**Background**

Small factories assemble quadcopter airframes and similar light goods by hand: one hand holds the work, the other drives screws. They need a dual-arm collaborative robot with a stereo camera head, on a wheeled cabinet, with its own work table. It works beside people and moves between stations. The maker is a small machine builder and will make 50 a year.

**Goals**

- Each arm carries 3 kg, tool included, with the load's centre up to 70 mm beyond the tool flange.
- Reach from shoulder centre to tool flange: at least 650 mm.
- Hand speed at full reach: at least 1 m/s. Repeatability: 0.1 mm.
- An elbow can move out of the other arm's way while its hand keeps its pose.
- One hand picks up and drives M3 cap screws; the other grips parts.
- The cameras can view any part of the table.
- The table offers at least 800 x 280 mm, 700 to 900 mm above the floor, and comes off for transport.

**Constraints**

- Tool flanges to ISO 9409-1-50-4-M6.
- The airframe stands on four motor pods, 31 mm across, spaced 232 x 210 mm.
- Supply: 230 V, single phase, 1,500 W.
- Without its table, the robot weighs at most 140 kg, passes a 900 mm doorway and can be lifted by crane. With its arms drawn in, it withstands a sideways push at shoulder height of a fifth of its weight.
- Openings round the arm joints and neck stay under 5 mm.
- An emergency stop is within reach on either side and on the operator's hand-held panel. It stops all motion, and the arms stay up. An arm can then be moved by hand to free a person.
- Indoor use, through a full shift.
- The maker's deburring tumbler takes pieces up to 300 mm; longer ones have their edges finished by hand.

---

**Two hands over one small table**

I start with reach. With the shoulders 570 mm apart and 340 mm above the table, the middle of the far edge is √(285² + 525² + 340²) = 687 mm from each shoulder. Two 300 mm links and 143 mm from wrist to flange give 743 mm.

Six axes would place a hand, but its pose would then fix the elbow, and two elbows over a 330 mm deep table could collide. I take seven axes, roll and pitch in turn, meeting in shoulder, elbow and wrist points.

The worst static case is an arm stretched level, with 3 kg centred 70 mm beyond the flange. I estimate 10.2 kg of arm beyond the shoulder pitch axis, centred 0.35 m out.

| Axes | Needed, N m | Gear rated / peak, N m |
|---|---|---|
| J1, J2 | 35 + 3 x 9.81 x 0.813 = 59 | 67 / 157 |
| J3, J4 | 11 + 3 x 9.81 x 0.513 = 26 | 34 / 82 |
| J5, J6 | 1 + 3 x 9.81 x 0.213 = 7.3 | 7.8 / 28 |
| J7, load 70 mm off axis | 3 x 9.81 x 0.07 = 2.1 | 7.8 / 28 |

Links of 350 mm would bring the shoulder to about 67 N m, its whole rating, so 300 mm stays.

**Fourteen joints from three modules**

Backlash decides the gear. Three arc minutes in a planetary gear would be 0.65 mm at 743 mm, against a target of 0.1. I buy 100:1 strain wave gears with a crossed roller output bearing. The flexspline is held, so the ratio is 101.

One module size throughout would simplify spares. But the large gear set weighs 1.31 kg and the small one 0.39 kg, so three large ones at the wrist would add 2.8 kg an arm, nearly the payload. Three sizes serve all fourteen joints.

The motors give 1.25, 0.5 and 0.25 N m. Through 101:1 at an assumed 70% efficiency that is 88, 35 and 18 N m, above each gear's rating. The middle size is tightest, and needs 2.3 times its rated motor torque for a gear peak. The brakes hold 202, 101 and 30 N m, above all three peaks.

The output screws must carry the peaks by friction. Eight M4 at about 4 kN, on a 38.5 mm radius with friction of 0.15, hold 185 N m. Eight M3 in the middle size hold about 86 N m against 82, so they are tightened by torque wrench. That 5% rests on an assumed friction; stronger screws with more preload must be worked out before release. I still need the supplier's moment rating for the roller bearings.

Feeding every motor and brake from the cabinet would send 30 wires through the first joint, before any encoder's. Each joint therefore has its own drive board, and one seven-wire trunk runs from board to board through the hollow shafts. It is gripped at the board and again in the driven link; the free length between takes the twist. Two encoder rings per joint, read to 19 bits, resolve 0.009 mm at the flange.

**Frames that carry, covers that don't**

At 50 robots a year I mill the link frames from 6061-T6, mostly with 8.5 mm inside corners for a 16 mm cutter. Housings are turned, so that the bearing seats and pilots run true. The upper arm's sides flare into the next joint's lug; I estimate 120 MPa there at peak torque, still to be tested, against a yield of about 240.

The arm covers are 2.5 mm printed resin half shells, with 0.5 mm gaps at the turning seams. Load-bearing shells would save a layer, but every repair would then disturb the joints. The closed arms have no vents and their frames may reach 70 °C, so the resin is a grade that stays stiff to 100 °C. The boards cut speed from 70 °C and stop the arm at 80. People hold the bare tool flange to guide an arm, so tests must show how far these limits have to drop to keep it below 48 °C, the burn threshold for ten minutes' touch; that may cost pace.

In the chest, two 24 mm milled bases carry the arms between 12 mm plates, braced by a steel web. The larger chest shells are formed ABS with 3° of draft and a 0.7 mm gap, because formed walls vary.

**A column that must not lean, a base that must not tip**

Both shoulder drives together can put 314 N m into the column. A 100 x 100 x 4 steel tube sees 314,000 / 47,300 = 7 MPa. Stiffness sets its size: a 60 mm tube of the same wall would lean five times as much. Folded aluminium covers hide it.

The castors stand 600 mm apart. Trailing inward, they touch the floor 270 mm from the middle, so the robot tips at 120 x 9.81 x 0.27 / 1.13 = 281 N; a fifth of its weight is 235 N. At 500 mm apart it would tip at 229 N and fail.

For lifting, two M10 eye bolts stand on steel posts screwed to the top plate. With 1 m sling legs each carries about 590 N. Each is rated 170 kg on slings at up to 45°, against 60 kg here. The robot hangs tilted forward, so the rings stand fore and aft.

**Seeing and screwing**

One bent steel plate carries both cameras, so their 62 mm spacing holds. Wedges aim them 22° down; 30° of head tilt makes 52°, and the head pans for the table's corners. About 1 kg of head, centred within 60 mm of the tilt axis, asks at most 0.6 N m of a servo rated 1.2.

The screwdriver rides on a bought rail and yields 10 mm, so that the bit follows a screw home. Its spring has a rate of 0.87 N/mm and pushes with 10 N at rest, 19 N at full yield. Without it, the arm would have to track the thread exactly. A bought vacuum nozzle holds the M3 screw.

The other hand is a bought 140 N gripper with milled fingers. Gripping at the toe bends a finger to about 140 x 93 / 133 = 98 MPa.

The table top is sawn from a 6063 T-slot extrusion. Slots at 30 mm line up with the fixtures for the airframe's four pods.

**Power, stops and building it**

The cabinet holds a 48 V and a 24 V supply, the controller and a safety relay. Stop buttons on the pendant and on two sides of the table open two contactors in series. All 18 drives go dead and the joint brakes close. A key then lets the brakes lift while the arm's guiding button is held.

Each joint module is built and run in on the bench. The base is welded, the column bolted on and the cabinet fitted out. Then the shoulder frame goes on, and the arms grow outward one module and one frame at a time, up to the hand, which goes on with both its modules in place. The body's wiring comes before its covers, and the arm shells go on near the end. For service, the half shells come off and expose the joints in the arm. The table docks with two M8 screws.

**Against the brief**

- Payload: not shown yet. The wrist's 7.3 of 7.8 N m includes an estimated 1 N m for the hand itself, which must be weighed; above 1.5 N m it needs lighter parts or a larger gear. The supplied gripper holds work farther out, so its fingertips carry only about 2 kg continuously.
- Reach: met, 743 mm.
- Speed: met on paper; 98°/s at 0.743 m is 1.27 m/s.
- Repeatability: to be tested. I estimate that the frames sag 1.1 mm under 3 kg at full reach, so the controller corrects each pose for the load in hand.
- Free elbow: met, by the seventh axis.
- Screwdriving, gripping and camera view: to be tested.
- Table: met, 930 x 330 mm at 790 mm, and removable.
- Flange and airframe interfaces: met; four M6 on a 50 mm circle, a 31.5 mm recess and a 6 mm dowel hole, and 32 mm pockets at 232 x 210 mm for the 31 mm pods.
- Supply: met for the lasting load, open for peaks. The lasting load is 48 x 10 + 24 x 10 = 720 W before losses. Half-second peaks of 31 A at 48 V, with the 24 V load on top, would take 31 x 48 + 240 = 1,728 W. The controller therefore holds the 48 V draw to 22 A, which slows hard starts: with supplies of an assumed 90% efficiency, (22 x 48 + 240) / 0.9 = 1,440 W. Below 86.4% they would draw over 1,500 W, so the supplier must confirm the efficiency, or the 22 A must come down.
- Mass: about 120 kg without the table, 153 kg with it; to be weighed.
- Doorway: met, 759 mm with the castors swung outward and the arms hanging.
- Lifting: met, with the table off and sling legs of 1 m or more.
- Push: met with arms drawn in. With one loaded arm stretched sideways the margin is gone, so the robot works only when docked. Taking the table away means unplugging its stop buttons, which opens the stop circuit and keeps the drives dead.
- Openings: met. The turning seams leave 0.5 mm and the neck's slot 2.8 mm. The chest's side slopes away from the first joint's ring, and alone would leave a fixed gap of about 6 mm in front. A tapered resin collar, bonded on each side of the front shell and about 5 mm thick in front, carries the chest's full half width of 170 mm forward. The ring starts at 171.2 mm, so 1.2 mm is left; behind the collar the gap stays under 5 mm. Folding links and the tilting head can still pinch. The controller's speed and force limits cover that, at values that tests have to set.
- Stop buttons: met; one on the table's side by the left arm, one on its front, 90 mm from the other end, and one on the pendant.
- Stop and holding: met for the arms by the circuit, to be proved; missed for the head. The neck servos have no brakes, so the head may nod when they lose power. The tilt servo must have a holding brake. That makes it longer and moves the camera bar's end toward the head's wall, so the room for bar and leads has to be worked out. Freeing an arm needs the 24 V supply, so in a mains failure that target is missed. A battery must back up the 24 V for key and brakes; its size, its charger and its place in the cabinet have to be worked out.
- Full shift: to be tested; heat in the closed arms is the limit.
- Edges: the cabinet's other plates and sheets and the table top, all over 300 mm, are drawn with edges broken by hand. The 410 mm mounting panel isn't, and must be.

Neither the tilt servo's brake nor the battery is in the model that follows. Both must be added before the robot is released.

design.py (build123d, millimetres) builds the pieces and their assembly, and ends with product, the parts list, where each made piece names the folder of its shop programs. Its other words: bodies: what moves as one, the first standing still; joins: how the copies of a body hold; joints: a tree, each at 0 in the pose drawn; stops: copies that meet at the end of a range; couples: gears, screws, belts and cables; springs: their two ends; order: each copy with the way it comes from, and how far; show: about six seconds of the product at work; yearly: how many are made in a year; spec: the ratings, loads, sizes and flows of such a product; drives: what moves each axis; tools: tool points with their payload; harnesses: wires and cables with their ends, holds and runs, cut to length. Part 1 of 6:

FILE: design.py
"""Dual-arm collaborative robot: two seven-axis arms of 3 kg payload, a stereo head, a wheeled cabinet and its work table."""
import functools
import math
from bisect import bisect
from dataclasses import dataclass
from itertools import accumulate

from build123d import *


# ---------------------------------------------------------------- skeleton
SHOULDER_Z = 1130  # above the floor
SHOULDER_X = 285
UPPER_ARM = 300
FOREARM = 300
POSE = {"right": (-5, 34, -11, 55, 2, 97, -14), "left": (28, -39, -23, -58, 12, -83, -80)}
TRAVEL = (170, 120, 170, 120, 170, 120, 175)  # each way from the stretched arm
SPEED = (98, 98, 100, 130, 140, 180, 180)
PAYLOAD = 3

# ---------------------------------------------------------------- arm skin
WALL = 2.5
SEAM = 0.5  # between a shell and the ring that it turns against
LIP, LIP_PLAY = 2, 0.2  # rebate along the parting of two half shells
# seam rings: from, to along the joint's axis, radius
RING_J1, RING_J2, RING_J3, RING_J4 = (-114, -97, 64.5), (28, 37, 57.5), (183, 187, 48), (31, 36, 47.5)
RING_J5, RING_J6, RING_J7 = (184, 187, 39.5), (40.5, 43, 39), (103, 109, 38.5)
CAP_BACK, CAP_TOP = 91, 19  # the upper arm's cap
WRIST_CAP_EDGE = [(-60, 22), (-10, 23), (18, 20), (39, 8), (54, -16), (76, -62)]
GREASE_PORT = (-5, 32, 4)  # x, z, diameter: over the wrist bearing, whose own grease hole is left out
HAND_REST = (29, 130)  # z and angle of the pad by which each hand shell leans on the wrist gear's outer ring
WRIST_CREASE = (28, 35, 0.7)  # on top of the wrist: radius about the pitch axis, degrees to each side, depth

UP = (Align.CENTER, Align.CENTER, Align.MIN)
DOWN = (Align.CENTER, Align.CENTER, Align.MAX)
ALONG_X = Plane.YZ.location  # z along a link's length
FLIP = Rot(180, 0, 0)
CHEST = Pos(0, 0, SHOULDER_Z)


def link_places(side):
    """The frames of the arm's base and its seven links: x along the link, z along its pitch axis."""
    places = [CHEST * Rot(0, 0, 180 * (side == "right")) * Pos(SHOULDER_X, 0, 0)]
    for k, angle in enumerate(POSE[side]):
        places.append(places[-1] * (Rot(0, 0, angle) if k % 2 else Pos((0, UPPER_ARM, FOREARM, 0)[k // 2], 0, 0) * Rot(angle, 0, 0)))
    return places


LINKS = {side: link_places(side) for side in POSE}


# ---------------------------------------------------------------- sculpted bodies
# A link's outer body is a few drums and limbs, blended. Each is a function that gives the distance from its surface.
def through(rows, t):
    """The values at place t on smooth curves through rows, whose first column is the place."""
    k = min(max(bisect([r[0] for r in rows], t) - 1, 0), len(rows) - 2)
    before, a, b, after = rows[max(k - 1, 0)], rows[k], rows[k + 1], rows[min(k + 2, len(rows) - 1)]
    h = b[0] - a[0]
    s = min(max((t - a[0]) / h, 0), 1)
    return [(1 + 2 * s) * (1 - s) ** 2 * a[i] + s * s * (3 - 2 * s) * b[i] + h * s * (1 - s) * ((1 - s) * (b[i] - before[i]) / (b[0] - before[0]) - s * (after[i] - a[i]) / (after[0] - a[0]))
            for i in range(1, len(a))]


def edge_of(u, v, radius):
    """Two faces that meet in a rounded edge."""
    return math.hypot(max(u + radius, 0), max(v + radius, 0)) + min(max(u, v) + radius, 0) - radius


def drum(radius, z0, z1, edge, crown=0):
    """A barrel about the pitch axis, with rounded edges and a crowned top."""
    return lambda x, y, z: edge_of(math.hypot(x, y) - radius, max(z0 - z, z - z1 + crown * (x * x + y * y) / radius ** 2), edge)


def limb(rows, end=10):
    """A body along x through rows (x, half width, bottom, top, corner radius); its ends have an edge radius."""
    row = functools.lru_cache(None)(lambda x: through(rows, x))

    def distance(x, y, z):
        half, z0, z1, corner = row(x)
        return edge_of(edge_of(abs(y) - half, max(z0 - z, z - z1), min(corner, half, (z1 - z0) / 2)), max(rows[0][0] - x, x - rows[-1][0]), end)
    return distance


def blend(a, b, width):
    """Two bodies joined, with a fillet of that width."""
    def distance(x, y, z):
        u, v = a(x, y, z), b(x, y, z)
        return min(u, v) - max(width - abs(u - v), 0) ** 3 / (6 * width * width)
    return distance


def mouth(body, axis, at, radius, run):
    """The body drawn to a true circle at a seam, over the length run."""
    def distance(x, y, z):
        s, r = (x, math.hypot(y, z)) if axis == "x" else (z, math.hypot(x, y))
        t = min(max((s - at) / run, 0), 1)
        t = 1 - (1 - t * t * (3 - 2 * t)) * math.exp(-(max(r - radius, 0) / 9) ** 4)
        return t * body(x, y, z) + (1 - t) * (r - radius)
    return distance


@dataclass(frozen=True)
class Skin:
    body: object
    stations: tuple  # loft sections, each across the side view from (x, z) inside the bend to (x, z) outside it


SHOULDER_SKIN = Skin(
    mouth(mouth(blend(drum(58.5, -73, 99, 20), limb([(-130, 66, -66, 66, 66), (-96, 67, -67, 67, 67), (-85, 60, -71, 61, 60), (-72, 52, -72, 38, 52), (-58, 50, -71, 19, 45), (-35, 49, -70, 13, 41), (10, 46, -69, 11, 40)]), 14),
                "x", RING_J1[1] + SEAM, 67, 8), "z", RING_J2[0], 58.5, -10),
    ((-96.5, 67, -96.5, -67), (-86, 62, -86, -71), (-77, 47, -74, -72), (-69, 33, -56, -72), (-66, 25, -26, -73), (-63, 22, 8, -74), (-61, 22, 40, -72), (-59.8, 22.5, 58, -50), (-59, 24.5, 58.5, -22), (-58.7, 26.3, 58.5, 4), (-58.5, 28, 58.5, 28)))
UPPER_ARM_SKIN = Skin(
    mouth(mouth(blend(blend(drum(58, -30, 89, 24, 5), limb([(-10, 46, 42, 85, 21), (40, 48, 41, 90, 24), (70, 48, 41, 89, 24), (100, 46, 30, 83, 26), (145, 42, 10, 65, 27), (185, 30, 0, 42, 21), (210, 25, 0, 35, 17)]), 14),
                      limb([(82, 41, -50, 50, 41), (104, 44, -52, 52, 44), (122, 50, -53, 53, 50), (150, 53, -54, 52, 53), (183, 49.5, -49.5, 49.5, 49.5), (230, 46, -46, 46, 46)], 20), 22), "z", RING_J2[1] + SEAM, 58, 7), "x", RING_J3[0], 49.5, -16),
    ((58, 37.5, -58, 37.5), (58.5, 39.5, -58, 62), (60, 41, -42, 84), (62, 42, -12, 89), (65, 42, 22, 90), (70, 41, 56, 90), (76, 36, 88, 86), (81, 20, 116, 78), (82, -12, 136, 70), (90, -44, 150, 64), (118, -53, 162, 58), (152, -54, 173, 53), (183, -49.5, 183, 49.5)))
ELBOW_SKIN = Skin(
    mouth(mouth(blend(drum(48.5, -62, 99, 22), limb([(-140, 48, -48, 48, 48), (-112, 48.5, -48.5, 48.5, 48.5), (-99, 48, -51, 46, 48), (-90, 45, -53, 36, 44), (-80, 41, -55, 20, 36), (-68, 39, -57, 13, 32), (-45, 39, -59, 12, 32), (10, 38, -58, 10, 32)]), 14),
                "x", RING_J3[1] + SEAM - UPPER_ARM, 48.5, 8), "z", RING_J4[0], 48.5, -10),
    ((-112.5, 48.5, -112.5, -48.5), (-100, 46, -104, -50), (-91, 37, -96, -52), (-84, 25, -86, -54), (-76, 16, -69, -57), (-67, 13, -42, -60), (-59, 13, -6, -62), (-53, 15, 30, -61), (-50, 19, 48, -40), (-49, 25, 48.5, -5), (-48.5, 31, 48.5, 31)))
FOREARM_SKIN = Skin(
    mouth(mouth(blend(blend(drum(50, -30, 80, 20, 4), limb([(-10, 40, 41, 75, 17), (35, 41, 40, 78, 19), (65, 41, 39, 77, 19), (100, 40, 28, 72, 22), (145, 36, 10, 57, 23), (185, 24, 0, 34, 17), (210, 20, 0, 28, 14)]), 14),
                      limb([(76, 42, -42, 42, 42), (110, 45, -46, 44, 45), (150, 44, -45, 43, 44), (184, 40, -40, 40, 40), (230, 37, -37, 37, 37)], 26), 20), "z", RING_J4[1] + SEAM, 48.5, 7), "x", RING_J5[0], 40, -16),
    ((48.5, 36.5, -48.5, 36.5), (49.5, 38.5, -50, 57), (51, 40, -36, 76), (54, 41, -10, 80), (58, 40.5, 20, 80), (65, 39, 52, 78), (73, 33, 84, 75), (77, 17, 114, 68), (76, -10, 135, 61), (87, -37, 150, 55), (116, -46, 162, 50), (152, -45, 173, 45), (184, -40, 184, 40)))
WRIST_SKIN = Skin(
    mouth(mouth(blend(blend(drum(41, -30, 72, 9, 3), limb([(-125, 20, 0, 28, 14), (-105, 26, 5, 38, 16), (-80, 30, 18, 54, 18), (-58, 31, 38, 65, 13), (-40, 32, 46, 69, 11), (10, 32, 47, 69, 11)]), 10),
                      limb([(-160, 40, -40, 40, 40), (-112, 40, -40, 40, 40), (-90, 39, -38, 41, 39), (-72, 32, -26, 44, 32), (-56, 22, -4, 48, 22)], 14), 16), "x", RING_J5[1] + SEAM - FOREARM, 40, 12), "z", RING_J6[1] + SEAM, 40, 6),
    ((-112.5, -40, -112.5, 40), (-92, -38, -102, 44), (-72, -25, -92, 49), (-58, 0, -80, 55), (-56, 24, -67, 62), (-52, 40, -54, 67), (-46, 44, -36, 72), (-42.5, 45, -8, 72), (-41, 45, 24, 70), (-40.5, 44.5, 41, 59), (-40, 43.5, 40, 43.5)))
HAND_SKIN = Skin(
    mouth(mouth(blend(drum(42, -55, 99, 22), limb([(-10, 36, -51, 30, 32), (20, 39, -53, 37, 37), (45, 40.5, -52, 39.5, 40.5), (75, 41, -47, 40.5, 41), (103, 39.5, -39.5, 39.5, 39.5), (130, 38, -38, 38, 38)]), 12),
                "x", RING_J7[0], 39.5, -10), "z", RING_J6[0], 39.5, -14),
    ((39.5, 40.5, -39.5, 40.5), (40.5, 40, -42, 8), (41.5, 40, -42, -26), (43, 40, -28, -52), (47, 40, 4, -56), (58, 40, 40, -53), (79, 40.5, 74, -47), (103, 39.5, 103, -39.5)))
SPANS = 14  # spline spans round a half section


def surface(body, start, way, level=0.0):
    """Where a ray from inside the body meets its surface, or the surface that lies level outside it."""
    (x, y, z), (u, v, w) = start, way.normalized()
    gap = lambda s: body(x + s * u, y + s * v, z + s * w) - level
    near = far = 0
    while (left := gap(far)) < 0:
        near, far = far, far + max(-0.6 * left, 0.4)
    for _ in range(12):
        near, far = ((near + far) / 2, far) if gap((near + far) / 2) < 0 else (near, (near + far) / 2)
    return start + Vector(u, v, w) * far


@functools.cache
def sections(skin):
    """Points round the outside and the inside of each half section, three sections to a station."""
    rows, out = [(k, *s) for k, s in enumerate(skin.stations)], []
    for k in range(3 * len(rows) - 2):
        x0, z0, x1, z1 = through(rows, k / 3)
        middle, across = Vector(x0 + x1, 0, z0 + z1) / 2, Vector(x0 - x1, 0, z0 - z1) / 2
        fine = [surface(skin.body, middle, across * math.cos(t) + Vector(0, 45 * math.sin(t), 0)) for t in (i * math.pi / 24 for i in range(25))]
        run = [0, *accumulate((b - a).length for a, b in zip(fine, fine[1:]))]
        curve = [(s, *p) for s, p in zip(run, fine)]
        outer = [surface(skin.body, middle, Vector(through(curve, run[-1] * i / SPANS)) - middle) for i in range(SPANS + 1)]
        steep = [math.hypot(*(skin.body(*(p + d)) - skin.body(*(p - d)) for d in (Vector(1, 0, 0), Vector(0, 1, 0), Vector(0, 0, 1)))) / 2 for p in outer]
        out.append((outer, [surface(skin.body, middle, p - middle, -WALL * s) for p, s in zip(outer, steep)]))
    return out


def half_shell(skin, side, lip=0):
    """The wall on one side of the link's middle plane. lip: 1 gives the parting a tongue, -1 the rebate that takes it."""
    wires = []
    for outer, inner in sections(skin):
        outer, inner = ([Vector(p.X, side * p.Y, p.Z) for p in row] for row in (outer, inner))
        step = Vector(0, -side * LIP if lip > 0 else side * (LIP + LIP_PLAY), 0) * abs(lip)
        rims = []
        for k in (0, -1):
            root = outer[k] + (inner[k] - outer[k]) * (0.5 + lip * LIP_PLAY / WALL / 2)
            inner[k] += step
            corners = [outer[k], root, root + step, inner[k]] if lip else [outer[k], inner[k]]
            rims.append([Edge.make_line(a, b) for a, b in zip(corners, corners[1:])])
        arcs = [Edge.make_spline(row, [Vector(0, side * (row[1] - row[0]).length, 0), Vector(0, -side * (row[-1] - row[-2]).length, 0)], parameters=list(range(SPANS + 1)), scale=False) for row in (outer, inner)]
        wires.append(Wire([arcs[0], *rims[1], arcs[1], *rims[0]]))
    return Solid.make_loft(wires)


# ---------------------------------------------------------------- holes, screws and turned outlines
PITCH = {2: 0.4, 2.5: 0.45, 3: 0.5, 4: 0.7, 5: 0.8, 6: 1, 8: 1.25, 10: 1.5}
CLEAR = {2.5: 2.9, 3: 3.4, 4: 4.5, 5: 5.5, 6: 6.6, 8: 9, 10: 11}
HEAD = {2.5: (4.5, 2), 3: (5.5, 2.5), 4: (7, 3), 5: (8.5, 4), 6: (10, 5), 8: (13, 6), 10: (16, 8)}  # ISO 4762: head, key
SMALL_KEY = {3: 2, 4: 2.5, 6: 4}  # ISO 7380 and ISO 10642
SINK = 2.24  # ISO 10642 head over thread diameter
FIT = 0.03  # play of a pilot, taken off the shaft
TIGHT = 0.02  # interference of a dowel
SLIP = 0.02  # play of a dowel or a bearing's outer ring in its hole
DIAMOND_LAND = 0.25  # over the diameter: a pin beside a pilot or another pin is relieved, and so takes up the error of their distance
EDGE_BREAK = 0.25  # on cut edges that a hand meets


def tapped(d, depth, through=False):
    """A tapped hole at each current location; a blind one is drilled two pitches deeper."""
    Cylinder(d / 2, depth, align=DOWN, mode=Mode.SUBTRACT)
    if not through:
        Cylinder((d - PITCH[d]) / 2, depth + 2 * PITCH[d], align=DOWN, mode=Mode.SUBTRACT)


def bored(d, depth):
    Cylinder(d / 2, depth, align=DOWN, mode=Mode.SUBTRACT)


def seat(d, depth, lead=0.5):
    """A bore with a lead-in."""
    bored(d, depth)
    Cone(d / 2, d / 2 + lead, lead, align=DOWN, mode=Mode.SUBTRACT)


def counterbored(d, depth, sunk):
    bored(CLEAR[d], depth)
    bored(HEAD[d][0] + 1, sunk)


def countersunk(d, depth):
    seat(CLEAR[d], depth, (SINK * d - CLEAR[d]) / 2)


def reamed(d, depth):
    """A blind dowel hole; its drill goes deeper than the reamer."""
    bored(d, depth)
    bored(round(d) - 0.2, depth + 1)


def make_deburred(maker, *args):
    """A piece that is too large for the tumbler: its square edges are brushed off at the bench, before it is welded or coated."""
    piece, normals = maker(*args), {}
    with BuildPart() as deburred:
        add(piece)
        for face in deburred.faces():
            for edge in face.edges():
                normals.setdefault(edge, []).append(face.normal_at(edge @ 0.5))
        chamfer([edge for edge, sides in normals.items() if abs(sides[0].dot(sides[-1])) < 0.1 and not edge.is_closed and not edge.is_interior], EDGE_BREAK)
    return deburred.part


def circle_of(d, angles, z=0):
    return [Rot(0, 0, a) * Pos(d / 2, 0, z) for a in angles]


def grid(xs, ys, z=0):
    return [Pos(x, y, z) for x in xs for y in ys]


def both(v):
    return (-v, v)


def broken(corners):
    """An outline of (r, z) corners; a third number chamfers that corner."""
    points = []
    for k, (r, z, *size) in enumerate(corners):
        for other in (corners[k - 1], corners[(k + 1) % len(corners)]) if size else ():
            share = size[0] / math.dist((r, z), other[:2])
            points.append((r + (other[0] - r) * share, z + (other[1] - z) * share))
        points += [] if size else [(r, z)]
    return points


def lathe_section(corners):
    return Face(Wire.make_polygon([(r, 0, z) for r, z in broken(corners)]))


def sleeve(bore, outside, z0, z1, edge=0.3):
    return [(bore / 2, z0, edge), (outside / 2, z0, edge), (outside / 2, z1, edge), (bore / 2, z1, edge)]


def make_turned(corners):
    with BuildPart() as piece:
        revolve(lathe_section(corners), Axis.Z)
    return piece.part


def make_screw(standard, d, length):
    with BuildPart() as screw:
        if standard == "ISO4762":
            top, key = d, HEAD[d][1]
            head = [(d / 2, 0), (HEAD[d][0] / 2, 0), (HEAD[d][0] / 2, top)]
        elif standard == "ISO10642":
            top, key = 0, SMALL_KEY[d]
            head = [(d / 2, (1 - SINK) * d / 2), (SINK * d / 2, 0)]
        else:
            top, key = 0.55 * d, SMALL_KEY[d]
            head = [(d / 2, 0), (0.95 * d, 0), (0.95 * d, 0.15 * d), (0.5 * d, top)]
        revolve(lathe_section([(0, -length), (d / 2, -length), *head, (0, top)]), Axis.Z)
        with BuildSketch(Plane.XY.offset(top)):
            RegularPolygon(key / 2, 6, major_radius=False)
        extrude(amount=-0.45 * d, mode=Mode.SUBTRACT)
    return screw.part


def make_dowel(d, length):
    return make_turned([(0, 0), (d / 2, 0, 0.3), (d / 2, length, 0.3), (0, length)])


def make_diamond_pin(d, length, head, under=0):
    """Its head bears on two lands, which look along y. Ground FIT under, a 3 mm head has 0.08 of room each way along x."""
    blank, r, land = make_dowel(d, length), d / 2, DIAMOND_LAND * d / 2
    with BuildPart() as pin:
        add(blank)
        with BuildSketch(Plane.XY.offset(length - head)):
            if under:
                Circle(d)
                Circle(r - under / 2, mode=Mode.SUBTRACT)
            with PolarLocations(0, 2):
                Polygon((land, r), (r - 0.5, 0), (land, -r), (r + 1, -r), (r + 1, r), align=None)
        extrude(amount=head, mode=Mode.SUBTRACT)
    return pin.part


NUTS = {"ISO10511 M4": (4, 7, 3.2, 5), "ISO4032 M6": (6, 10, 5.2, 5.2), "ISO4035 M10": (10, 16, 5, 5)}  # thread, across flats, height of the hexagon and of all
# blind rivet nuts as set: hole, head, its thickness, wall, depth behind the wall's face, thread length
RIVET_NUTS = {4: (6, 9, 1, 3, 8.7, 4.5), 6: (9, 13, 1.5, 3, 11.2, 6.5), 8: (11, 16, 1.5, 4, 13.9, 8)}
INSERT, INSERT_LENGTH = 4, 6  # brass, M3, knurled; bonded in resin


def make_nut(d, flats, hexagon, height):
    with BuildPart() as nut:
        with BuildSketch():
            RegularPolygon(flats / 2, 6, major_radius=False)
        extrude(amount=hexagon)
        Cylinder(0.45 * flats, height, align=UP)
        Cylinder(d / 2, height, align=UP, mode=Mode.SUBTRACT)
    return nut.part


def make_rivet_nut(d):
    hole, head, rise, wall, depth, thread = RIVET_NUTS[d]
    r, collar, neck = hole / 2, 0.675 * hole, 0.4 * hole
    return make_turned([(neck, rise), (head / 2, rise), (head / 2, 0), (r, 0), (r, -wall), (collar, -wall), (collar, -wall - 1), (r, -wall - 1),
                        (r, -depth, 0.4), (d / 2, -depth), (d / 2, thread - depth), (neck, thread - depth)])


def insert_hole():
    bored(INSERT + 0.1, INSERT_LENGTH + 1.5)


def make_standoff(d):
    with BuildPart() as standoff:
        with BuildSketch():
            RegularPolygon(HEAD[d][0] / 2, 6, major_radius=False, rotation=30)
        extrude(amount=STANDOFF)
        Cylinder(d / 2, 1.5 * d, align=DOWN)
        with Locations((0, 0, STANDOFF)):
            bored(d, STANDOFF_THREAD)
    return standoff.part


# ---------------------------------------------------------------- joint modules
# z runs along the axis toward the output; z = 0 is the face by which the module sits on its link.
SHIELD = 3  # thickness of the bearing shield
SPIGOT = 3  # the output hub's pilot in the next link
FLAT = 0.4  # on both ends of the motor shaft, for the wave generator and the brake hub
BRAKE = 13  # length of a brake
WAVE, WAVE_SHEET = 1.6, 0.4  # working height of the wave washer that preloads the shaft's bearings, and its sheet
WAVE_FREE = {6805: 2.8, 6804: 2.5, 6802: 2.1}  # its free height for each bearing
FELT, FELT_GAP = 1, 0.8  # between shaft and output hub: keeps the gear's grease out of the hollow shaft
STANDOFF, STANDOFF_THREAD = 22, 7
BOARD = 1.6
DOWEL, DOWEL_LENGTH, DOWEL_SUNK = 3, 10, 3.5  # the output's pin is pressed through the hub; its relieved end slips into the gear, its round end into the next link
CLOCK_ANGLE, CLOCK_LENGTH = 270, 6  # the dowel that clocks a housing in its link
DIAPHRAGM, RELIEF, BRIM_PILOT = 0.5, 2, 1.2  # the flexspline is centred and clamped by its brim alone; 0.8 stays free behind the diaphragm
TUBE_STEP, BUSH = 1, 6  # both ends of the cable tube are turned down: to a shoulder under the hub, and to a journal for the bush in the motor shaft
BUSH_TIGHT, BUSH_PLAY = 0.06, 0.05  # a polymer bush comes oversize, outside and in; pressed into H7, its bore closes to E10 and leaves the journal 0.08
RING_LIP, READ_GAP = 0.5, 0.4  # each encoder ring stops on an end face by its lip
TRACK, TRACK_GAP, READ_HEAD = 4, 2, (9, 12, 2.6)  # width of an encoder's track, room between the two; the head across, along, high
GROMMET, GROMMET_LIP, GRIP_BORE = 9, 1.5, 2.4  # grips the trunk in a board's opening
BOARD_SCREWS = (0, 130, 230)  # uneven, so that a board fits one way only
BRAKE_SCREWS = (60, 180, 300)
LEAD_ANGLE, LEAD_NOTCH = 210, 9  # where the motor's leads leave the housing
BRAKE_LEAD_ANGLE = 330
SOCKET_PEGS = {8: 4.7, 10: 7.7}  # Micro-Fit 43045: poles, distance of its two pegs
BOARD_NOTCHES = ((LEAD_ANGLE, 7), (BRAKE_LEAD_ANGLE, 5))  # angle, width: the leads pass the board here


@dataclass(frozen=True)
class Module:
    name: str
    gear: int  # strain wave frame size: pitch circle in tenths of an inch
    torque: tuple  # rated and peak at the output, N m
    od: float
    bolt_circle: float
    bolts: int
    screw: float
    spline: float  # outside of the circular spline
    out_circle: float
    out_angles: tuple
    flange: float
    brim: float
    race: float  # height of the crossed roller bearing's outer ring
    out: float  # output face of the gear
    hub: float
    grip: float  # thickness of the next link under the output screws
    lengths: tuple  # screws: gear to housing, module to link, link to output
    body: float
    motor: tuple  # stator outside, stack, end winding, stator bore, rotor bore, bare rim
    bearing: tuple  # bore, outside, width, inner ring's outside
    seal: tuple  # outside, width
    tube: tuple  # outside, bore
    brake: tuple  # outside, bolt circle
    rings: tuple  # outside of the output and the motor encoder ring
    board: tuple  # outside, bolt circle
    sockets: tuple  # on the board, along y: outer and inner trunk, motor, brake
    small: float  # screws of brake and board
    poles: tuple  # of the outer and the inner trunk socket; they differ where the two leads must not be swapped

    pitch_circle = property(lambda m: round(2.54 * m.gear))
    race_top = property(lambda m: m.flange + SHIELD + m.brim + m.race)
    face = property(lambda m: m.out + m.hub)
    pilot = property(lambda m: m.tube[0] + 11)
    lip = property(lambda m: m.flange + m.bearing[2] + WAVE)
    washer = property(lambda m: (round(0.825 * m.bearing[1], 1), m.bearing[1] - 0.4))
    stack_top = property(lambda m: m.flange - 1 - m.motor[2])
    stack_foot = property(lambda m: m.stack_top - m.motor[1])
    floor = property(lambda m: m.stack_foot - m.motor[2] - 2)
    back = property(lambda m: m.floor - m.bearing[2] - 2)
    rear_shoulder = property(lambda m: m.back + m.bearing[2])
    shaft_end = property(lambda m: m.back - BRAKE - 2.5)
    shaft_bore = property(lambda m: m.tube[0] + 1)
    tube_end = property(lambda m: m.tube[0] - TUBE_STEP)
    track_z = property(lambda m: m.board_z + READ_HEAD[2] + READ_GAP)
    head_radius = property(lambda m: (m.rings[0] + TRACK_GAP) / 2)
    shaft_seat = property(lambda m: m.bearing[0] + 0.01)  # k6
    journal = property(lambda m: m.bearing[0] - 1)
    flats = property(lambda m: (m.back - 0.3, m.race_top + 0.5))
    board_z = property(lambda m: m.back - STANDOFF)
    lead_radius = property(lambda m: m.brake[0] / 2 + 2.5)
    lead_x = property(lambda m: m.lead_radius * math.cos(math.radians(BRAKE_LEAD_ANGLE)))
    angles = property(lambda m: [(k + 0.5) * 360 / m.bolts for k in range(m.bolts)])
    own_angles = property(lambda m: m.angles[1::3] if m.bolts == 12 else m.angles[1::4])
    link_angles = property(lambda m: [a for a in m.angles if a not in m.own_angles])


TWO_ARCS = (45, 75, 105, 135, 225, 255, 285, 315)
LARGE = Module("Large", 25, (67, 157), od=110, bolt_circle=102, bolts=12, screw=4, spline=85, out_circle=77, out_angles=TWO_ARCS,
               flange=6, brim=3, race=18.5, out=42, hub=4, grip=10, lengths=(30, 40, 20), body=88, motor=(70, 18, 5, 51, 40, 2),
               bearing=(25, 37, 7, 28.8), seal=(32, 4), tube=(19, 16), brake=(56, 49), rings=(28, 40), board=(72, 64), sockets=(18, -25.5, 7, 0), small=3, poles=(8, 8))
MEDIUM = Module("Medium", 20, (34, 82), od=90, bolt_circle=82, bolts=12, screw=3, spline=70, out_circle=62, out_angles=TWO_ARCS,
                flange=5, brim=3, race=15, out=37, hub=4, grip=7, lengths=(25, 35, 16), body=74, motor=(60, 10, 4.5, 43, 33, 1.8),
                bearing=(20, 32, 7, 23.8), seal=(26, 4), tube=(15, 12), brake=(56, 49), rings=(28, 40), board=(72, 64), sockets=(18, -25.5, 7, 0), small=3, poles=(8, 10))
SMALL = Module("Small", 14, (7.8, 28), od=70, bolt_circle=64, bolts=8, screw=3, spline=50, out_circle=44, out_angles=(45, 90, 135, 225, 270, 315),
               flange=4, brim=3, race=10.5, out=30, hub=3, grip=8, lengths=(20, 25, 16), body=56, motor=(50, 8, 4, 35, 26, 1.6),
               bearing=(15, 24, 5, 17.9), seal=(21, 3), tube=(11, 8), brake=(39, 32), rings=(20, 32), board=(54, 47), sockets=(15, -18, 3.5, 2), small=2.5, poles=(7, 8))
RATIO = 101  # 100:1 gear with the flexspline held: the output turns with the motor


def housing_outline(m):
    stator, rim, seat_r = m.motor[0] / 2 + 0.025, m.motor[5], (m.bearing[1] + SLIP) / 2  # stator and outer ring are bonded; bearing seat G7, shut by the brake's end plate
    body = (m.body - FIT) / 2
    return [(seat_r, m.back, 0.4), (body, m.back, 1), (body, 0), (m.od / 2, 0, 0.3), (m.od / 2, m.flange, 0.3),
            (m.motor[0] / 2 + 3, m.flange, 0.4), (m.motor[0] / 2 + 3, m.flange - 2), (stator, m.flange - 2, 0.5), (stator, m.stack_foot),
            (stator - rim + 0.5, m.stack_foot), (stator - rim + 0.5, m.floor), (seat_r - 1.5, m.floor), (seat_r - 1.5, m.rear_shoulder), (seat_r, m.rear_shoulder)]


def make_housing(m):
    with BuildPart() as housing:
        revolve(lathe_section(housing_outline(m)), Axis.Z)
        with Locations(*circle_of(m.bolt_circle, m.link_angles, m.flange)):
            bored(CLEAR[m.screw], m.flange)
        with Locations(*circle_of(m.bolt_circle, m.own_angles, m.flange)):
            tapped(m.screw, m.flange, through=True)
        with Locations(*circle_of(m.bolt_circle, [CLOCK_ANGLE], m.flange)):
            bored(DOWEL + SLIP, m.flange)
        with Locations(*[p * FLIP for p in circle_of(m.brake[1], BRAKE_SCREWS, m.back)]):
            tapped(m.small, m.floor - m.back, through=True)
        with Locations(*[p * FLIP for p in circle_of(m.board[1], BOARD_SCREWS, m.back)]):
            tapped(m.small, 1.5 * m.small + 0.8)
        with BuildSketch(Plane.XY.offset(m.back)):
            with Locations(Rot(0, 0, LEAD_ANGLE) * Pos(m.motor[3] / 2 + 20, 0)):
                SlotOverall(40, LEAD_NOTCH)
        extrude(amount=m.floor - m.back + 2, mode=Mode.SUBTRACT)
    return housing.part


def shield_outline(m):
    front, seat_r, lip = m.flange + SHIELD, (m.bearing[1] + SLIP) / 2, m.lip  # bearing seat G7: the front bearing floats
    pilot, brim, nose, throat = m.motor[0] / 2 + 3 - FIT / 2, (m.spline + 1 - FIT) / 2, lip + 1 + m.seal[1], m.seal[0] / 2 - 0.7
    return [(seat_r, m.flange, 0.4), (pilot - 3, m.flange), (pilot - 3, m.flange - 1.5), (pilot, m.flange - 1.5, 0.4), (pilot, m.flange),
            (m.od / 2, m.flange, 0.3), (m.od / 2, front, 0.3), (brim, front), (brim, front + BRIM_PILOT, 0.3), (seat_r + 3, front + BRIM_PILOT), (seat_r + 3, nose, 0.5),
            (m.seal[0] / 2, nose, 0.4), (m.seal[0] / 2, lip + 1), (throat, lip + 1), (throat, lip), (seat_r, lip)]


def make_shield(m):
    with BuildPart() as shield:
        revolve(lathe_section(shield_outline(m)), Axis.Z)
        with Locations(*circle_of(m.bolt_circle, m.angles, m.flange + SHIELD)):
            bored(CLEAR[m.screw], SHIELD)
    return shield.part


def shaft_outline(m, stock=0.0):
    """stock: left on the seats of the bearings and the seal, to be ground off."""
    bore, seat_r, shoulder, rotor = m.shaft_bore / 2, m.shaft_seat / 2 + stock, m.bearing[0] / 2 + 1.2, (m.motor[4] - FIT) / 2
    end = (m.journal - FIT) / 2  # wave generator, brake hub and encoder ring are bonded
    return [(bore, m.shaft_end), (end, m.shaft_end, 0.3), (end, m.back), (seat_r, m.back + 0.7), (seat_r, m.rear_shoulder), (shoulder, m.rear_shoulder),
            (shoulder, m.stack_foot - 2), (rotor, m.stack_foot - 2, 0.5), (rotor, m.stack_top + 2), (rotor + 1.5, m.stack_top + 2), (rotor + 1.5, m.flange - 1),
            (shoulder, m.flange - 1), (shoulder, m.flange), (seat_r, m.flange), (seat_r, m.race_top, 0.2), (end, m.race_top), (end, m.out - 2, 0.3), (bore, m.out - 2)]


def make_shaft(m):
    with BuildPart() as shaft:
        revolve(lathe_section(shaft_outline(m)), Axis.Z)
        for z, way in zip(m.flats, (Align.MAX, Align.MIN)):
            with Locations((m.journal / 2 - FLAT, 0, z)):
                Box(1, m.journal, 20, align=(Align.MIN, Align.CENTER, way), mode=Mode.SUBTRACT)
    return shaft.part


def make_flatted(m, corners, z0, z1):
    """A hub whose bore has the shaft's flat between z0 and z1."""
    with BuildPart() as hub:
        revolve(lathe_section(corners), Axis.Z)
        with Locations((m.journal / 2 - FLAT + SLIP, 0, z0)):
            Box(2 * FLAT, 7, z1 - z0, align=(Align.MIN, Align.CENTER, Align.MIN))
    return hub.part


def hub_outline(m):
    bore, pilot, spigot = m.tube_end / 2, (m.pitch_circle + 0.6 - FIT) / 2, (m.pilot - FIT) / 2
    under = m.out - 2 + FELT_GAP
    return [(bore, under, 0.2), (pilot, under, 0.3), (pilot, m.out), (m.spline / 2, m.out, 0.3), (m.spline / 2, m.face, 0.3),
            (spigot, m.face), (spigot, m.face + SPIGOT, 0.5), (bore, m.face + SPIGOT, 0.3)]


def make_hub(m):
    with BuildPart() as hub:
        revolve(lathe_section(hub_outline(m)), Axis.Z)
        with Locations(*circle_of(m.out_circle, m.out_angles, m.face)):
            bored(CLEAR[m.screw], m.hub)
        with Locations((m.out_circle / 2, 0, m.face)):
            bored(DOWEL - TIGHT, m.hub)
    return hub.part


def cable_tube_outline(m):
    bore, end, r, rear, front = m.tube[1] / 2, (m.tube_end - FIT) / 2, m.tube[0] / 2, m.track_z + RING_LIP, m.face + SPIGOT
    journal, shoulder = m.shaft_end + BUSH + 2, m.out - 2 + FELT_GAP
    return [(bore, rear, 0.3), (end, rear, 0.3), (end, journal), (r, journal + 1), (r, shoulder), (end, shoulder), (end, front, 0.3), (bore, front, 0.3)]


def make_cable_tube(m):
    return make_turned(cable_tube_outline(m))


def make_joint_board(m):
    with BuildPart() as board:
        with BuildSketch():
            Circle(m.board[0] / 2)
            Circle(GROMMET / 2, mode=Mode.SUBTRACT)
            with Locations(*circle_of(m.board[1], [180 - a for a in BOARD_SCREWS])):
                Circle(m.small / 2 + 0.1, mode=Mode.SUBTRACT)
            if m is not SMALL:
                with Locations(*[(x, y + 1.7) for poles, y in zip(m.poles, m.sockets) for x in both(SOCKET_PEGS[poles] / 2)], (m.lead_x - 1, m.sockets[2] - 0.4)):
                    Circle(1.5, mode=Mode.SUBTRACT)  # pegs of the Micro-Fit sockets
            for angle, width in BOARD_NOTCHES:
                with Locations(Rot(0, 0, 180 - angle) * Pos(m.lead_radius + 10, 0)):
                    SlotCenterToCenter(20, width, mode=Mode.SUBTRACT)
        extrude(amount=BOARD)
    return board.part


def make_flexspline(m):
    foot, r, brim = m.flange + SHIELD, m.pitch_circle / 2, m.spline / 2 + 0.5
    skin = foot + RELIEF
    with BuildPart() as hat:
        revolve(lathe_section([(r - 0.5, skin, 0.3), (brim, skin), (brim, foot), (m.od / 2, foot), (m.od / 2, foot + m.brim), (brim, foot + m.brim),
                               (brim, skin + DIAPHRAGM), (r, skin + DIAPHRAGM), (r, m.out - 2), (r - 0.5, m.out - 2)]), Axis.Z)
        with Locations(*circle_of(m.bolt_circle, m.angles, foot + m.brim)):
            bored(CLEAR[m.screw], m.brim)
    return hat.part


def make_roller_ring(m):
    """The crossed roller bearing's outer ring, with the row of rollers as a ridge."""
    foot, r, middle = m.race_top - m.race, m.spline / 2 + 0.5, m.race_top - 0.65 * m.race
    with BuildPart() as ring:
        revolve(lathe_section([(r, foot), (m.od / 2, foot), (m.od / 2, m.race_top, 0.3), (r, m.race_top), (r, middle + 2.5), (r - 2.5, middle), (r, middle - 2.5)]), Axis.Z)
        with Locations(*circle_of(m.bolt_circle, m.angles, m.race_top)):
            bored(CLEAR[m.screw], m.race)
    return ring.part


def make_circular_spline(m):
    """The circular spline on the crossed roller bearing's inner ring."""
    foot, bore, r, middle = m.race_top - m.race + 0.5, m.pitch_circle / 2 + 0.3, m.spline / 2, m.race_top - 0.65 * m.race
    with BuildPart() as spline:
        revolve(lathe_section([(bore + 2, foot), (r, foot), (r, middle - 2.1), (r - 2.1, middle), (r, middle + 2.1), (r, m.out),
                               (bore, m.out, 0.3), (bore, m.race_top), (bore + 2, m.race_top)]), Axis.Z)
        with Locations(*circle_of(m.out_circle, m.out_angles, m.out)):
            bored(m.screw, 2 * m.screw + 0.5)
        with Locations((m.out_circle / 2, 0, m.out)):
            bored(DOWEL + SLIP, DOWEL_SUNK + 0.5)
    return spline.part


def make_wave_generator(m):
    bore, r, top = m.journal / 2, m.pitch_circle / 2 - 0.6, m.out - 2
    return make_flatted(m, [(bore, m.race_top, 0.3), (r, m.race_top), (r, top), (r - 1.5, top), (r - 1.5, top - 1), (r - 4, top - 1), (r - 4, top), (bore, top)], m.race_top + 1, top)


def make_stator(m):
    od, _, end, bore, _, rim = m.motor
    a, b, inner, outer = m.stack_foot, m.stack_top, bore / 2 + 1.3, od / 2 - rim
    return make_turned([(bore / 2, a), (inner, a), (inner, a - end, 1), (outer, a - end, 1), (outer, a), (od / 2, a, 0.3),
                        (od / 2, b), (outer, b), (outer, b + end, 1), (inner, b + end, 1), (inner, b), (bore / 2, b)])


def make_rotor(m):
    return make_turned(sleeve(m.motor[4], m.motor[3] - 1.2, m.stack_foot - 2, m.stack_top + 2))


def raceway(d, width):
    return [(d / 2, width / 2 - 1), (d / 2 - 0.7, width / 2), (d / 2, width / 2 + 1)]


def make_inner_ring(m):
    bore, _, width, land = m.bearing
    ring = sleeve(bore, land, 0, width)
    return make_turned(ring[:2] + raceway(land, width) + ring[2:])


def make_outer_ring(m):
    """With the row of balls as a ridge."""
    _, outside, width, land = m.bearing
    return make_turned(sleeve(land + 0.2, outside, 0, width) + raceway(land + 0.2, width)[::-1])


def make_wave_washer(m):
    swing, turns = (WAVE - WAVE_SHEET) / 2, [math.radians(a) for a in range(0, 360, 10)]
    rims = [Edge.make_spline([(d / 2 * math.cos(a), d / 2 * math.sin(a), swing * (1 + math.cos(3 * a))) for a in turns], periodic=True) for d in m.washer]
    with BuildPart() as washer:
        extrude(Face.make_surface_from_curves(*rims), amount=WAVE_SHEET, dir=(0, 0, 1))
    return washer.part


def make_felt_washer(m):
    return make_turned(sleeve(m.tube[0] - 0.5, m.journal + 6, FELT_GAP - FELT, FELT_GAP, 0.1))


def make_shaft_seal(m):
    lip, r, width = m.bearing[0] / 2 - 0.1, m.seal[0] / 2 + 0.1, m.seal[1]
    return make_turned([(lip + 0.8, 0), (r, 0, 0.3), (r, width), (r - 1, width), (r - 1, 1), (lip + 1.4, 1), (lip + 0.7, width - 0.5), (lip, width - 0.8)])


def make_brake(m):
    """Coil, springs, armature and end plate, round the room of the friction disc. The end plate bears on the rear bearing's outer ring."""
    r, bore, rear = m.brake[0] / 2, m.journal / 2 + 2.5, m.back - BRAKE
    disc, plate = m.brake[1] / 2 - 2.5, m.bearing[1] / 2 - 1.5
    with BuildPart() as brake:
        revolve(lathe_section([(bore, rear), (r, rear, 0.2), (r, m.back), (plate, m.back), (plate, m.back - 1.9), (disc, m.back - 1.9), (disc, m.back - 4.1), (bore, m.back - 4.1)]), Axis.Z)
        with Locations(*circle_of(2 * r + 3, [BRAKE_LEAD_ANGLE], rear + 5)):
            Box(6, 4, 5)  # lead outlet
        with Locations(*[p * FLIP for p in circle_of(m.brake[1], BRAKE_SCREWS, rear)]):
            bored(CLEAR[m.small], BRAKE)
            bored(HEAD[m.small][0] + 0.5, 3)
    return brake.part


def make_brake_disc(m):
    bore, disc = m.journal / 2, m.brake[1] / 2 - 3
    return make_flatted(m, [(bore, m.back - 8), (bore + 2, m.back - 8), (bore + 2, m.back - 4), (disc, m.back - 4), (disc, m.back - 2),
                            (bore + 2, m.back - 2), (bore + 2, m.back), (bore, m.back, 0.3)], m.back - 8, m.back - 0.5)


def make_motor_encoder_ring(m):
    bore, lip, outer, z = m.journal / 2, m.shaft_bore / 2 - 0.5, m.rings[1] / 2, m.shaft_end  # the lip also keeps the bush in
    return make_turned([(lip, z - RING_LIP), (outer - TRACK, z - RING_LIP), (outer - TRACK, m.track_z), (outer, m.track_z), (outer, z + 2), (bore, z + 2, 0.3), (bore, z), (lip, z)])


def make_output_encoder_ring(m):
    bore, lip, outer, z = m.tube_end / 2, m.tube[1] / 2, m.rings[0] / 2, m.track_z
    return make_turned([(lip, z), (outer, z), (outer, z + 2.5), (bore, z + 2.5, 0.3), (bore, z + RING_LIP), (lip, z + RING_LIP)])


def make_read_head():
    with BuildPart() as head:
        Box(*READ_HEAD[:2], BOARD, align=UP)
        with Locations(*grid(both((TRACK + TRACK_GAP) / 2), [0])):
            Box(3, 8, READ_HEAD[2], align=UP)  # a sensor under each track
    return head.part


def make_grommet(wall, barb):
    """barb: the lip that is pushed through the hole."""
    bore, r, lip = GRIP_BORE / 2, GROMMET / 2, GROMMET_LIP
    return make_turned([(bore, -lip, 0.8), (r + lip, -lip, 0.8), (r + lip, 0), (r + 0.05, 0), (r + 0.05, wall), (r + barb, wall), (r + barb, wall + 0.8, 0.4), (bore, wall + 0.8, 1.6)])


# ---------------------------------------------------------------- link frames
SEAT_J1, SEAT_J2, SEAT_J3, SEAT_J4, SEAT_J5, SEAT_J6, SEAT_J7 = -141, 6, 153, 9, 162, 21, 92  # along each joint's axis
CORNER = 8.5  # inside corners, for a 16 mm end mill
WAY = 2 * CORNER  # width of cable channels
GRIP, GRIP_LENGTH = 10, 7  # the rubber bush that holds the trunk in each link
SHELL_SCREW, SHELL_GRIP, BOSS = 8, 2, 12  # M3 button head: length, flat floor under the head, boss diameter
PEG, PEG_LENGTH = 5, 4
PADDLE_RIM = 3.5  # a paddle frame beyond the circular spline
WRIST_PADDLE, WRIST_BEAM, WRIST_WAY = 33, 22, 11
WRIST_DISC, WRIST_ROOT = 30, 17  # radius and thickness of the disc on the roll output
WRIST_TOP, WRIST_UNDER = 65, 52.5  # the beam fills its shell
WRIST_CHANNELS = ((0, 58.5), (-38, 55), (-55, 52))  # to x, floor: the trunk's way from its grip
HAND_SLAB, HAND_HALF = 9, 33  # half height and half width of the cheeks between the two wrist modules


@dataclass(frozen=True)
class ArmJoint:
    module: Module
    place: Location  # of the module, in the link that carries its housing
    clock: float  # turns the board's outer socket toward the incoming wires
    ring: tuple
    seat: float

    housing = property(lambda j: j.place * Rot(0, 0, j.clock))


JOINTS = [ArmJoint(LARGE, Pos(SEAT_J1, 0, 0) * ALONG_X, -90, RING_J1, SEAT_J1), ArmJoint(LARGE, Pos(0, 0, SEAT_J2), 90, RING_J2, SEAT_J2),
          ArmJoint(MEDIUM, Pos(SEAT_J3, 0, 0) * ALONG_X, 0, RING_J3, SEAT_J3), ArmJoint(MEDIUM, Pos(0, 0, SEAT_J4), 90, RING_J4, SEAT_J4),
          ArmJoint(SMALL, Pos(SEAT_J5, 0, 0) * ALONG_X, 0, RING_J5, SEAT_J5), ArmJoint(SMALL, Pos(0, 0, SEAT_J6), -90, RING_J6, SEAT_J6),
          ArmJoint(SMALL, Pos(SEAT_J7, 0, 0) * ALONG_X, 180, RING_J7, SEAT_J7)]


def facing(point, way):
    """The place at a point whose z looks along way."""
    return Plane(point, z_dir=way).location


def on_rim(x, r, angle):
    a = math.radians(angle)
    return (x, r * math.cos(a), r * math.sin(a)), (0, math.cos(a), math.sin(a))


# beams from a pitch output to the next roll module: joint, thickness, half width, where the top and the underside start to fall, the underside's height at the lug
BEAMS = {"Upper arm": (1, 27, 32, 93, 78, 22), "Forearm": (3, 21, 27, 78, 76, 16)}
LUG = 16
FLARED = ("Upper arm",)  # beams whose sides run into the lug with a radius
# necks from a roll output to the next pitch module: joint, half width, top, bottom, radius of the disc
NECKS = {"Shoulder": (0, 30, SEAT_J2, -22, 48), "Elbow": (2, 23, 4, -18, 39)}
ROLL_FACE = {0: SEAT_J1 + LARGE.face, 2: SEAT_J3 + MEDIUM.face - UPPER_ARM, 4: SEAT_J5 + SMALL.face - FOREARM}  # x in the driven link
GRIPS = {"Shoulder": (-69.5, -12), "Upper arm": (96, 60), "Elbow": (-59.5, -9), "Forearm": (104, 54), "Wrist": (-65, 49)}  # x and top of the trunk's grip
HAND_LUG = (SMALL.od / 2 + 1.5, 12)  # radius, thickness
PADDLE_TOP = {link: JOINTS[k].seat + JOINTS[k].module.face + thick for link, (k, thick, *_) in BEAMS.items()}
# the screws of each half shell, on the +y side: point on the frame, direction; the second lies underneath, and the long shells have a third in the paddle's top
FIXINGS = {"Shoulder": [((0, LARGE.od / 2, 0), (0, 1, 0)), on_rim(ROLL_FACE[0] + LARGE.grip / 2, NECKS["Shoulder"][4], -60)],
           "Upper arm": [*(on_rim(SEAT_J3 - LUG / 2, MEDIUM.od / 2, angle) for angle in (25, -45)), ((-10, 24, PADDLE_TOP["Upper arm"]), (0, 0, 1))],
           "Elbow": [((0, MEDIUM.od / 2, 3), (0, 1, 0)), on_rim(ROLL_FACE[2] + MEDIUM.grip / 2, NECKS["Elbow"][4], -60)],
           "Forearm": [*(on_rim(SEAT_J5 - LUG / 2, SMALL.od / 2, angle) for angle in (0, -45)), ((-6, 19, PADDLE_TOP["Forearm"]), (0, 0, 1))],
           "Wrist": [((11, 26, WRIST_TOP), (0, 0, 1)), on_rim(ROLL_FACE[4] + WRIST_ROOT / 2, WRIST_DISC, -67.5)],
           "Hand": [((66, HAND_HALF, 0), (0, 1, 0)), on_rim(SEAT_J7 - HAND_LUG[1] / 2, HAND_LUG[0], -45)]}
CAP_FIXING = facing((-SMALL.od / 2, 0, 0), (-1, 0, 0))


def fixings(link, sides=(1, -1)):
    return [facing((x, side * y, z), (u, side * v, w)) for (x, y, z), (u, v, w) in FIXINGS[link] for side in sides]


def grip_place(link):
    return Pos(GRIPS[link][0], 0, GRIPS[link][1])


def grip_seat(link):
    with Locations(grip_place(link) * Pos(0, 0, GRIP)):
        bored(GRIP, GRIP + GRIP_LENGTH)
        bored(GRIP - 2, 3 * GRIP)


def cable_channel(x0, x1, floor, width=WAY):
    with BuildSketch(Plane.XY.offset(floor)) as plan:
        with Locations(((x0 + x1) / 2, 0)):
            SlotCenterToCenter(abs(x1 - x0), width)
    extrude(plan.sketch, amount=40, mode=Mode.SUBTRACT)


def paddle_foot(k):
    return JOINTS[k].seat + JOINTS[k].module.face


def peg_place(link, side):
    k, thick = BEAMS[link][:2]
    return facing((0, side * (JOINTS[k].module.spline / 2 + PADDLE_RIM), paddle_foot(k) + thick / 3), (0, side, 0))


def module_seat(joint, depth):
    """Cuts the bore, the tapped bolt circle and the dowel hole that take a module."""
    m = joint.module
    with Locations(joint.housing):
        seat(m.body, depth)
        with Locations(*circle_of(m.bolt_circle, m.link_angles)):
            tapped(m.screw, m.lengths[1] - m.race_top + 1.5)
        with Locations(*circle_of(m.bolt_circle, [CLOCK_ANGLE])):
            reamed(DOWEL - TIGHT, DOWEL_SUNK)

def output_seat(m, place, thick, way, sunk=True):
    """Cuts what a link needs to sit on a module's output: pilot bore, cable hole, screw holes, dowel hole. place: the face, z into the link."""
    with Locations(place * FLIP):
        seat(m.pilot, SPIGOT + 0.5)
        bored(m.tube[1] + 0.5, way)
        with Locations((m.out_circle / 2, 0, 0)):
            reamed(DOWEL + SLIP, 4)
    with Locations(*[place * p for p in circle_of(m.out_circle, m.out_angles, thick)]):
        bored(CLEAR[m.screw], thick)
        if sunk and thick > m.grip:
            bored(HEAD[m.screw][0] + 1, thick - m.grip)


def make_neck_frame(link):
    """Shoulder and elbow: a disc on the roll output, a neck, and the ring of the pitch module."""
    k, half, top, bottom, disc = NECKS[link]
    m, joint, x0 = JOINTS[k].module, JOINTS[k + 1], ROLL_FACE[k]
    root, ring = x0 + m.grip, joint.module.od / 2
    with BuildPart() as frame:
        with BuildSketch(Plane.YZ.offset(x0)):
            Circle(disc)
        extrude(amount=m.grip)
        with BuildSketch(Plane.XY.offset(bottom)) as plan:
            Circle(ring)
            with Locations((root, 0)):
                Rectangle(-root, 2 * half, align=(Align.MIN, Align.CENTER))
                Rectangle(2, 2 * (half + CORNER) + 1, align=(Align.MAX, Align.CENTER))
            fillet([v for v in plan.vertices() if abs(abs(v.Y) - half) < 0.01], CORNER)
        extrude(amount=top - bottom)
        with BuildSketch(Plane.XY.offset(bottom)):
            Circle(ring)
        extrude(amount=joint.seat - bottom)
        cable_channel(root + 1 + CORNER, *GRIPS[link])
        grip_seat(link)
        module_seat(joint, joint.seat - bottom)
        output_seat(m, Pos(x0, 0, 0) * ALONG_X, m.grip, m.grip + CORNER + 1)
        with Locations(*fixings(link)[:2]):
            tapped(3, ring - joint.module.body / 2 + 0.5, through=True)
        with Locations(*fixings(link)[2:]):
            tapped(3, SHELL_SCREW)
    return frame.part


def make_beam_frame(link):
    """Upper arm and forearm: a paddle on the pitch output, a beam that saddles the roll module, and that module's lug."""
    k, thick, half, top_knee, low_knee, low = BEAMS[link]
    m, joint, z0 = JOINTS[k].module, JOINTS[k + 1], paddle_foot(k)
    ring, lug = joint.module.od / 2, joint.seat - LUG
    with BuildPart() as frame:
        with BuildSketch(Plane.XY.offset(z0)) as plan:
            Circle(m.spline / 2 + PADDLE_RIM)
            Rectangle(top_knee, 2 * half, align=(Align.MIN, Align.CENTER))
            fillet([v for v in plan.vertices() if abs(abs(v.Y) - half) < 0.01 and v.X < top_knee - 1], 12)
        extrude(amount=thick)
        with BuildSketch(Plane.XZ) as side:
            Polygon((0, z0), (low_knee, z0), (lug, low), (lug, 10), (joint.seat, 10), (joint.seat, ring + 1), (top_knee, z0 + thick), (0, z0 + thick), align=None)
            fillet([v for v in side.vertices() if (round(v.X), round(v.Y)) in ((lug, low), (low_knee, z0))], CORNER)
        extrude(amount=half, both=True)
        with BuildSketch(Plane.YZ.offset(lug)) as end:
            Circle(ring)
            Rectangle(2 * half, ring + 1, align=(Align.CENTER, Align.MIN))
            fillet([v for v in end.vertices() if abs(abs(v.X) - half) < 0.01 and v.Y < ring], CORNER)
        extrude(amount=LUG)
        if link in FLARED:
            with BuildPart():
                with BuildSketch() as flare:
                    with Locations((lug, 0)):
                        Rectangle(LUG, 2 * half, align=(Align.MAX, Align.CENTER))
                        Rectangle(LUG, 2 * ring, align=(Align.MIN, Align.CENTER))
                    fillet([v for v in flare.vertices() if (round(v.X), round(abs(v.Y))) == (lug, half)], CORNER)
                extrude(amount=ring)
                extrude(side.sketch, amount=ring, both=True, mode=Mode.INTERSECT)
                extrude(end.sketch, amount=-LUG, mode=Mode.INTERSECT)
        cable_channel(0, *GRIPS[link])
        grip_seat(link)
        module_seat(joint, 3 * LUG)
        output_seat(m, Pos(0, 0, z0) * Rot(0, 0, 180), thick, thick)
        with Locations(*fixings(link)[:4]):
            tapped(3, ring - joint.module.body / 2 + 0.5, through=True)
        with Locations(*fixings(link)[4:]):
            tapped(3, SHELL_SCREW)
        with Locations(peg_place(link, 1), peg_place(link, -1)):
            bored(PEG + 0.3, PEG_LENGTH + 1)
    return frame.part


def make_wrist_frame():
    """From the forearm's roll output up to the paddle that carries the hand."""
    m, x0, z0 = SMALL, ROLL_FACE[4], paddle_foot(5)
    root, lug_top, heel, knee, step = x0 + WRIST_ROOT, 31, 24, -45, -m.spline / 2 - 3
    with BuildPart() as frame:
        with BuildSketch(Plane.YZ.offset(x0)) as end:
            Circle(WRIST_DISC)
            Rectangle(2 * WRIST_BEAM, lug_top, align=(Align.CENTER, Align.MIN))
            fillet([v for v in end.vertices() if abs(abs(v.X) - WRIST_BEAM) < 0.01 and v.Y < lug_top - 1], CORNER)
        extrude(amount=WRIST_ROOT)
        with BuildSketch(Plane.XZ) as side:
            Polygon((x0, 10), (root, 10), (root, heel), (knee, WRIST_UNDER), (step, WRIST_UNDER), (step, WRIST_TOP), (-42, WRIST_TOP), (-60, 59), (-80, 46), (x0, lug_top), align=None)
            fillet([v for v in side.vertices() if (round(v.X), round(v.Y, 1)) in ((root, heel), (knee, WRIST_UNDER))], CORNER)
        extrude(amount=WRIST_BEAM, both=True)
        with BuildSketch(Plane.XY.offset(z0)) as plan:
            Circle(WRIST_PADDLE)
            Rectangle(WRIST_PADDLE + 7, 2 * WRIST_BEAM, align=(Align.MAX, Align.CENTER))
            fillet([v for v in plan.vertices() if abs(abs(v.Y) - WRIST_BEAM) < 0.01 and v.X > -WRIST_PADDLE], 12)
        extrude(amount=WRIST_TOP - z0)
        for x, floor in WRIST_CHANNELS:
            cable_channel(GRIPS["Wrist"][0], x, floor, WRIST_WAY)
        grip_seat("Wrist")
        output_seat(m, Pos(x0, 0, 0) * ALONG_X * Rot(0, 0, -90), WRIST_ROOT, WRIST_ROOT, sunk=False)
        output_seat(m, Pos(0, 0, z0), WRIST_TOP - z0, WRIST_TOP - z0)
        with Locations(*fixings("Wrist")[:2]):
            tapped(3, WRIST_TOP - z0, through=True)
        with Locations(*fixings("Wrist")[2:]):
            tapped(3, SHELL_SCREW)
    return frame.part


def make_hand_frame():
    """Carries both wrist modules, square to each other."""
    r, lug, window = SMALL.od / 2, HAND_LUG[1], 34
    with BuildPart() as frame:
        with BuildSketch(Plane.XY.offset(-HAND_SLAB)) as plan:
            Circle(r)
            Rectangle(SEAT_J7 - lug, 2 * HAND_HALF, align=(Align.MIN, Align.CENTER))
            fillet([v for v in plan.vertices() if abs(abs(v.Y) - HAND_HALF) < 0.01 and v.X < r], 20)
        extrude(amount=2 * HAND_SLAB)
        Cylinder(r, SEAT_J6, align=UP)
        with BuildPart():  # the lug, and the fillets that run from it into the cheeks
            with BuildSketch(Plane.YZ.offset(SEAT_J7)):
                Circle(HAND_LUG[0])
            extrude(amount=-lug - CORNER)
            with Locations(*[(SEAT_J7 - lug - CORNER, 0, z) for z in both(HAND_SLAB + r / 2)]):
                Box(2 * CORNER, 3 * r, r, mode=Mode.SUBTRACT)
            with Locations(*grid([SEAT_J7 - lug - CORNER], both(HAND_HALF + CORNER))):
                Cylinder(CORNER, 2 * HAND_SLAB, mode=Mode.SUBTRACT)
        with BuildSketch():
            with Locations((window, 0)):
                RectangleRounded(SEAT_J7 - lug - window - 1, SMALL.body + 1, CORNER, align=(Align.MIN, Align.CENTER))
        extrude(amount=SEAT_J6, both=True, mode=Mode.SUBTRACT)
        module_seat(JOINTS[5], SEAT_J6 + HAND_SLAB)
        module_seat(JOINTS[6], lug + CORNER + 2)
        with Locations(*fixings("Hand"), CAP_FIXING):
            tapped(3, HAND_LUG[0] - SMALL.body / 2 + 0.5, through=True)
    return frame.part


# ---------------------------------------------------------------- shells, caps and rings
SKINS = {"Shoulder": SHOULDER_SKIN, "Upper arm": UPPER_ARM_SKIN, "Elbow": ELBOW_SKIN, "Forearm": FOREARM_SKIN, "Wrist": WRIST_SKIN, "Hand": HAND_SKIN}


def on_skin(link, start, way, level=0.0):
    """The plane that touches a link's skin where a ray meets it."""
    body = SKINS[link].body
    p = surface(body, Vector(start), Vector(way), level)
    return Plane(p, z_dir=[body(*(p + d)) - body(*(p - d)) for d in (Vector(1, 0, 0), Vector(0, 1, 0), Vector(0, 0, 1))])


def boss(link, place, d):
    """A post from the frame out to the middle of the shell's wall."""
    wall = on_skin(link, place.position, place.z_axis.direction, -WALL / 2)
    return Solid.make_cylinder(d / 2, 40, Plane(place)).split(wall, Keep.BOTTOM)


def shell_screw_hole(place):
    with Locations(place * Pos(0, 0, SHELL_GRIP)):
        bored(CLEAR[3], SHELL_GRIP)
        Cylinder((HEAD[3][0] + 1) / 2, 24, align=UP, mode=Mode.SUBTRACT)
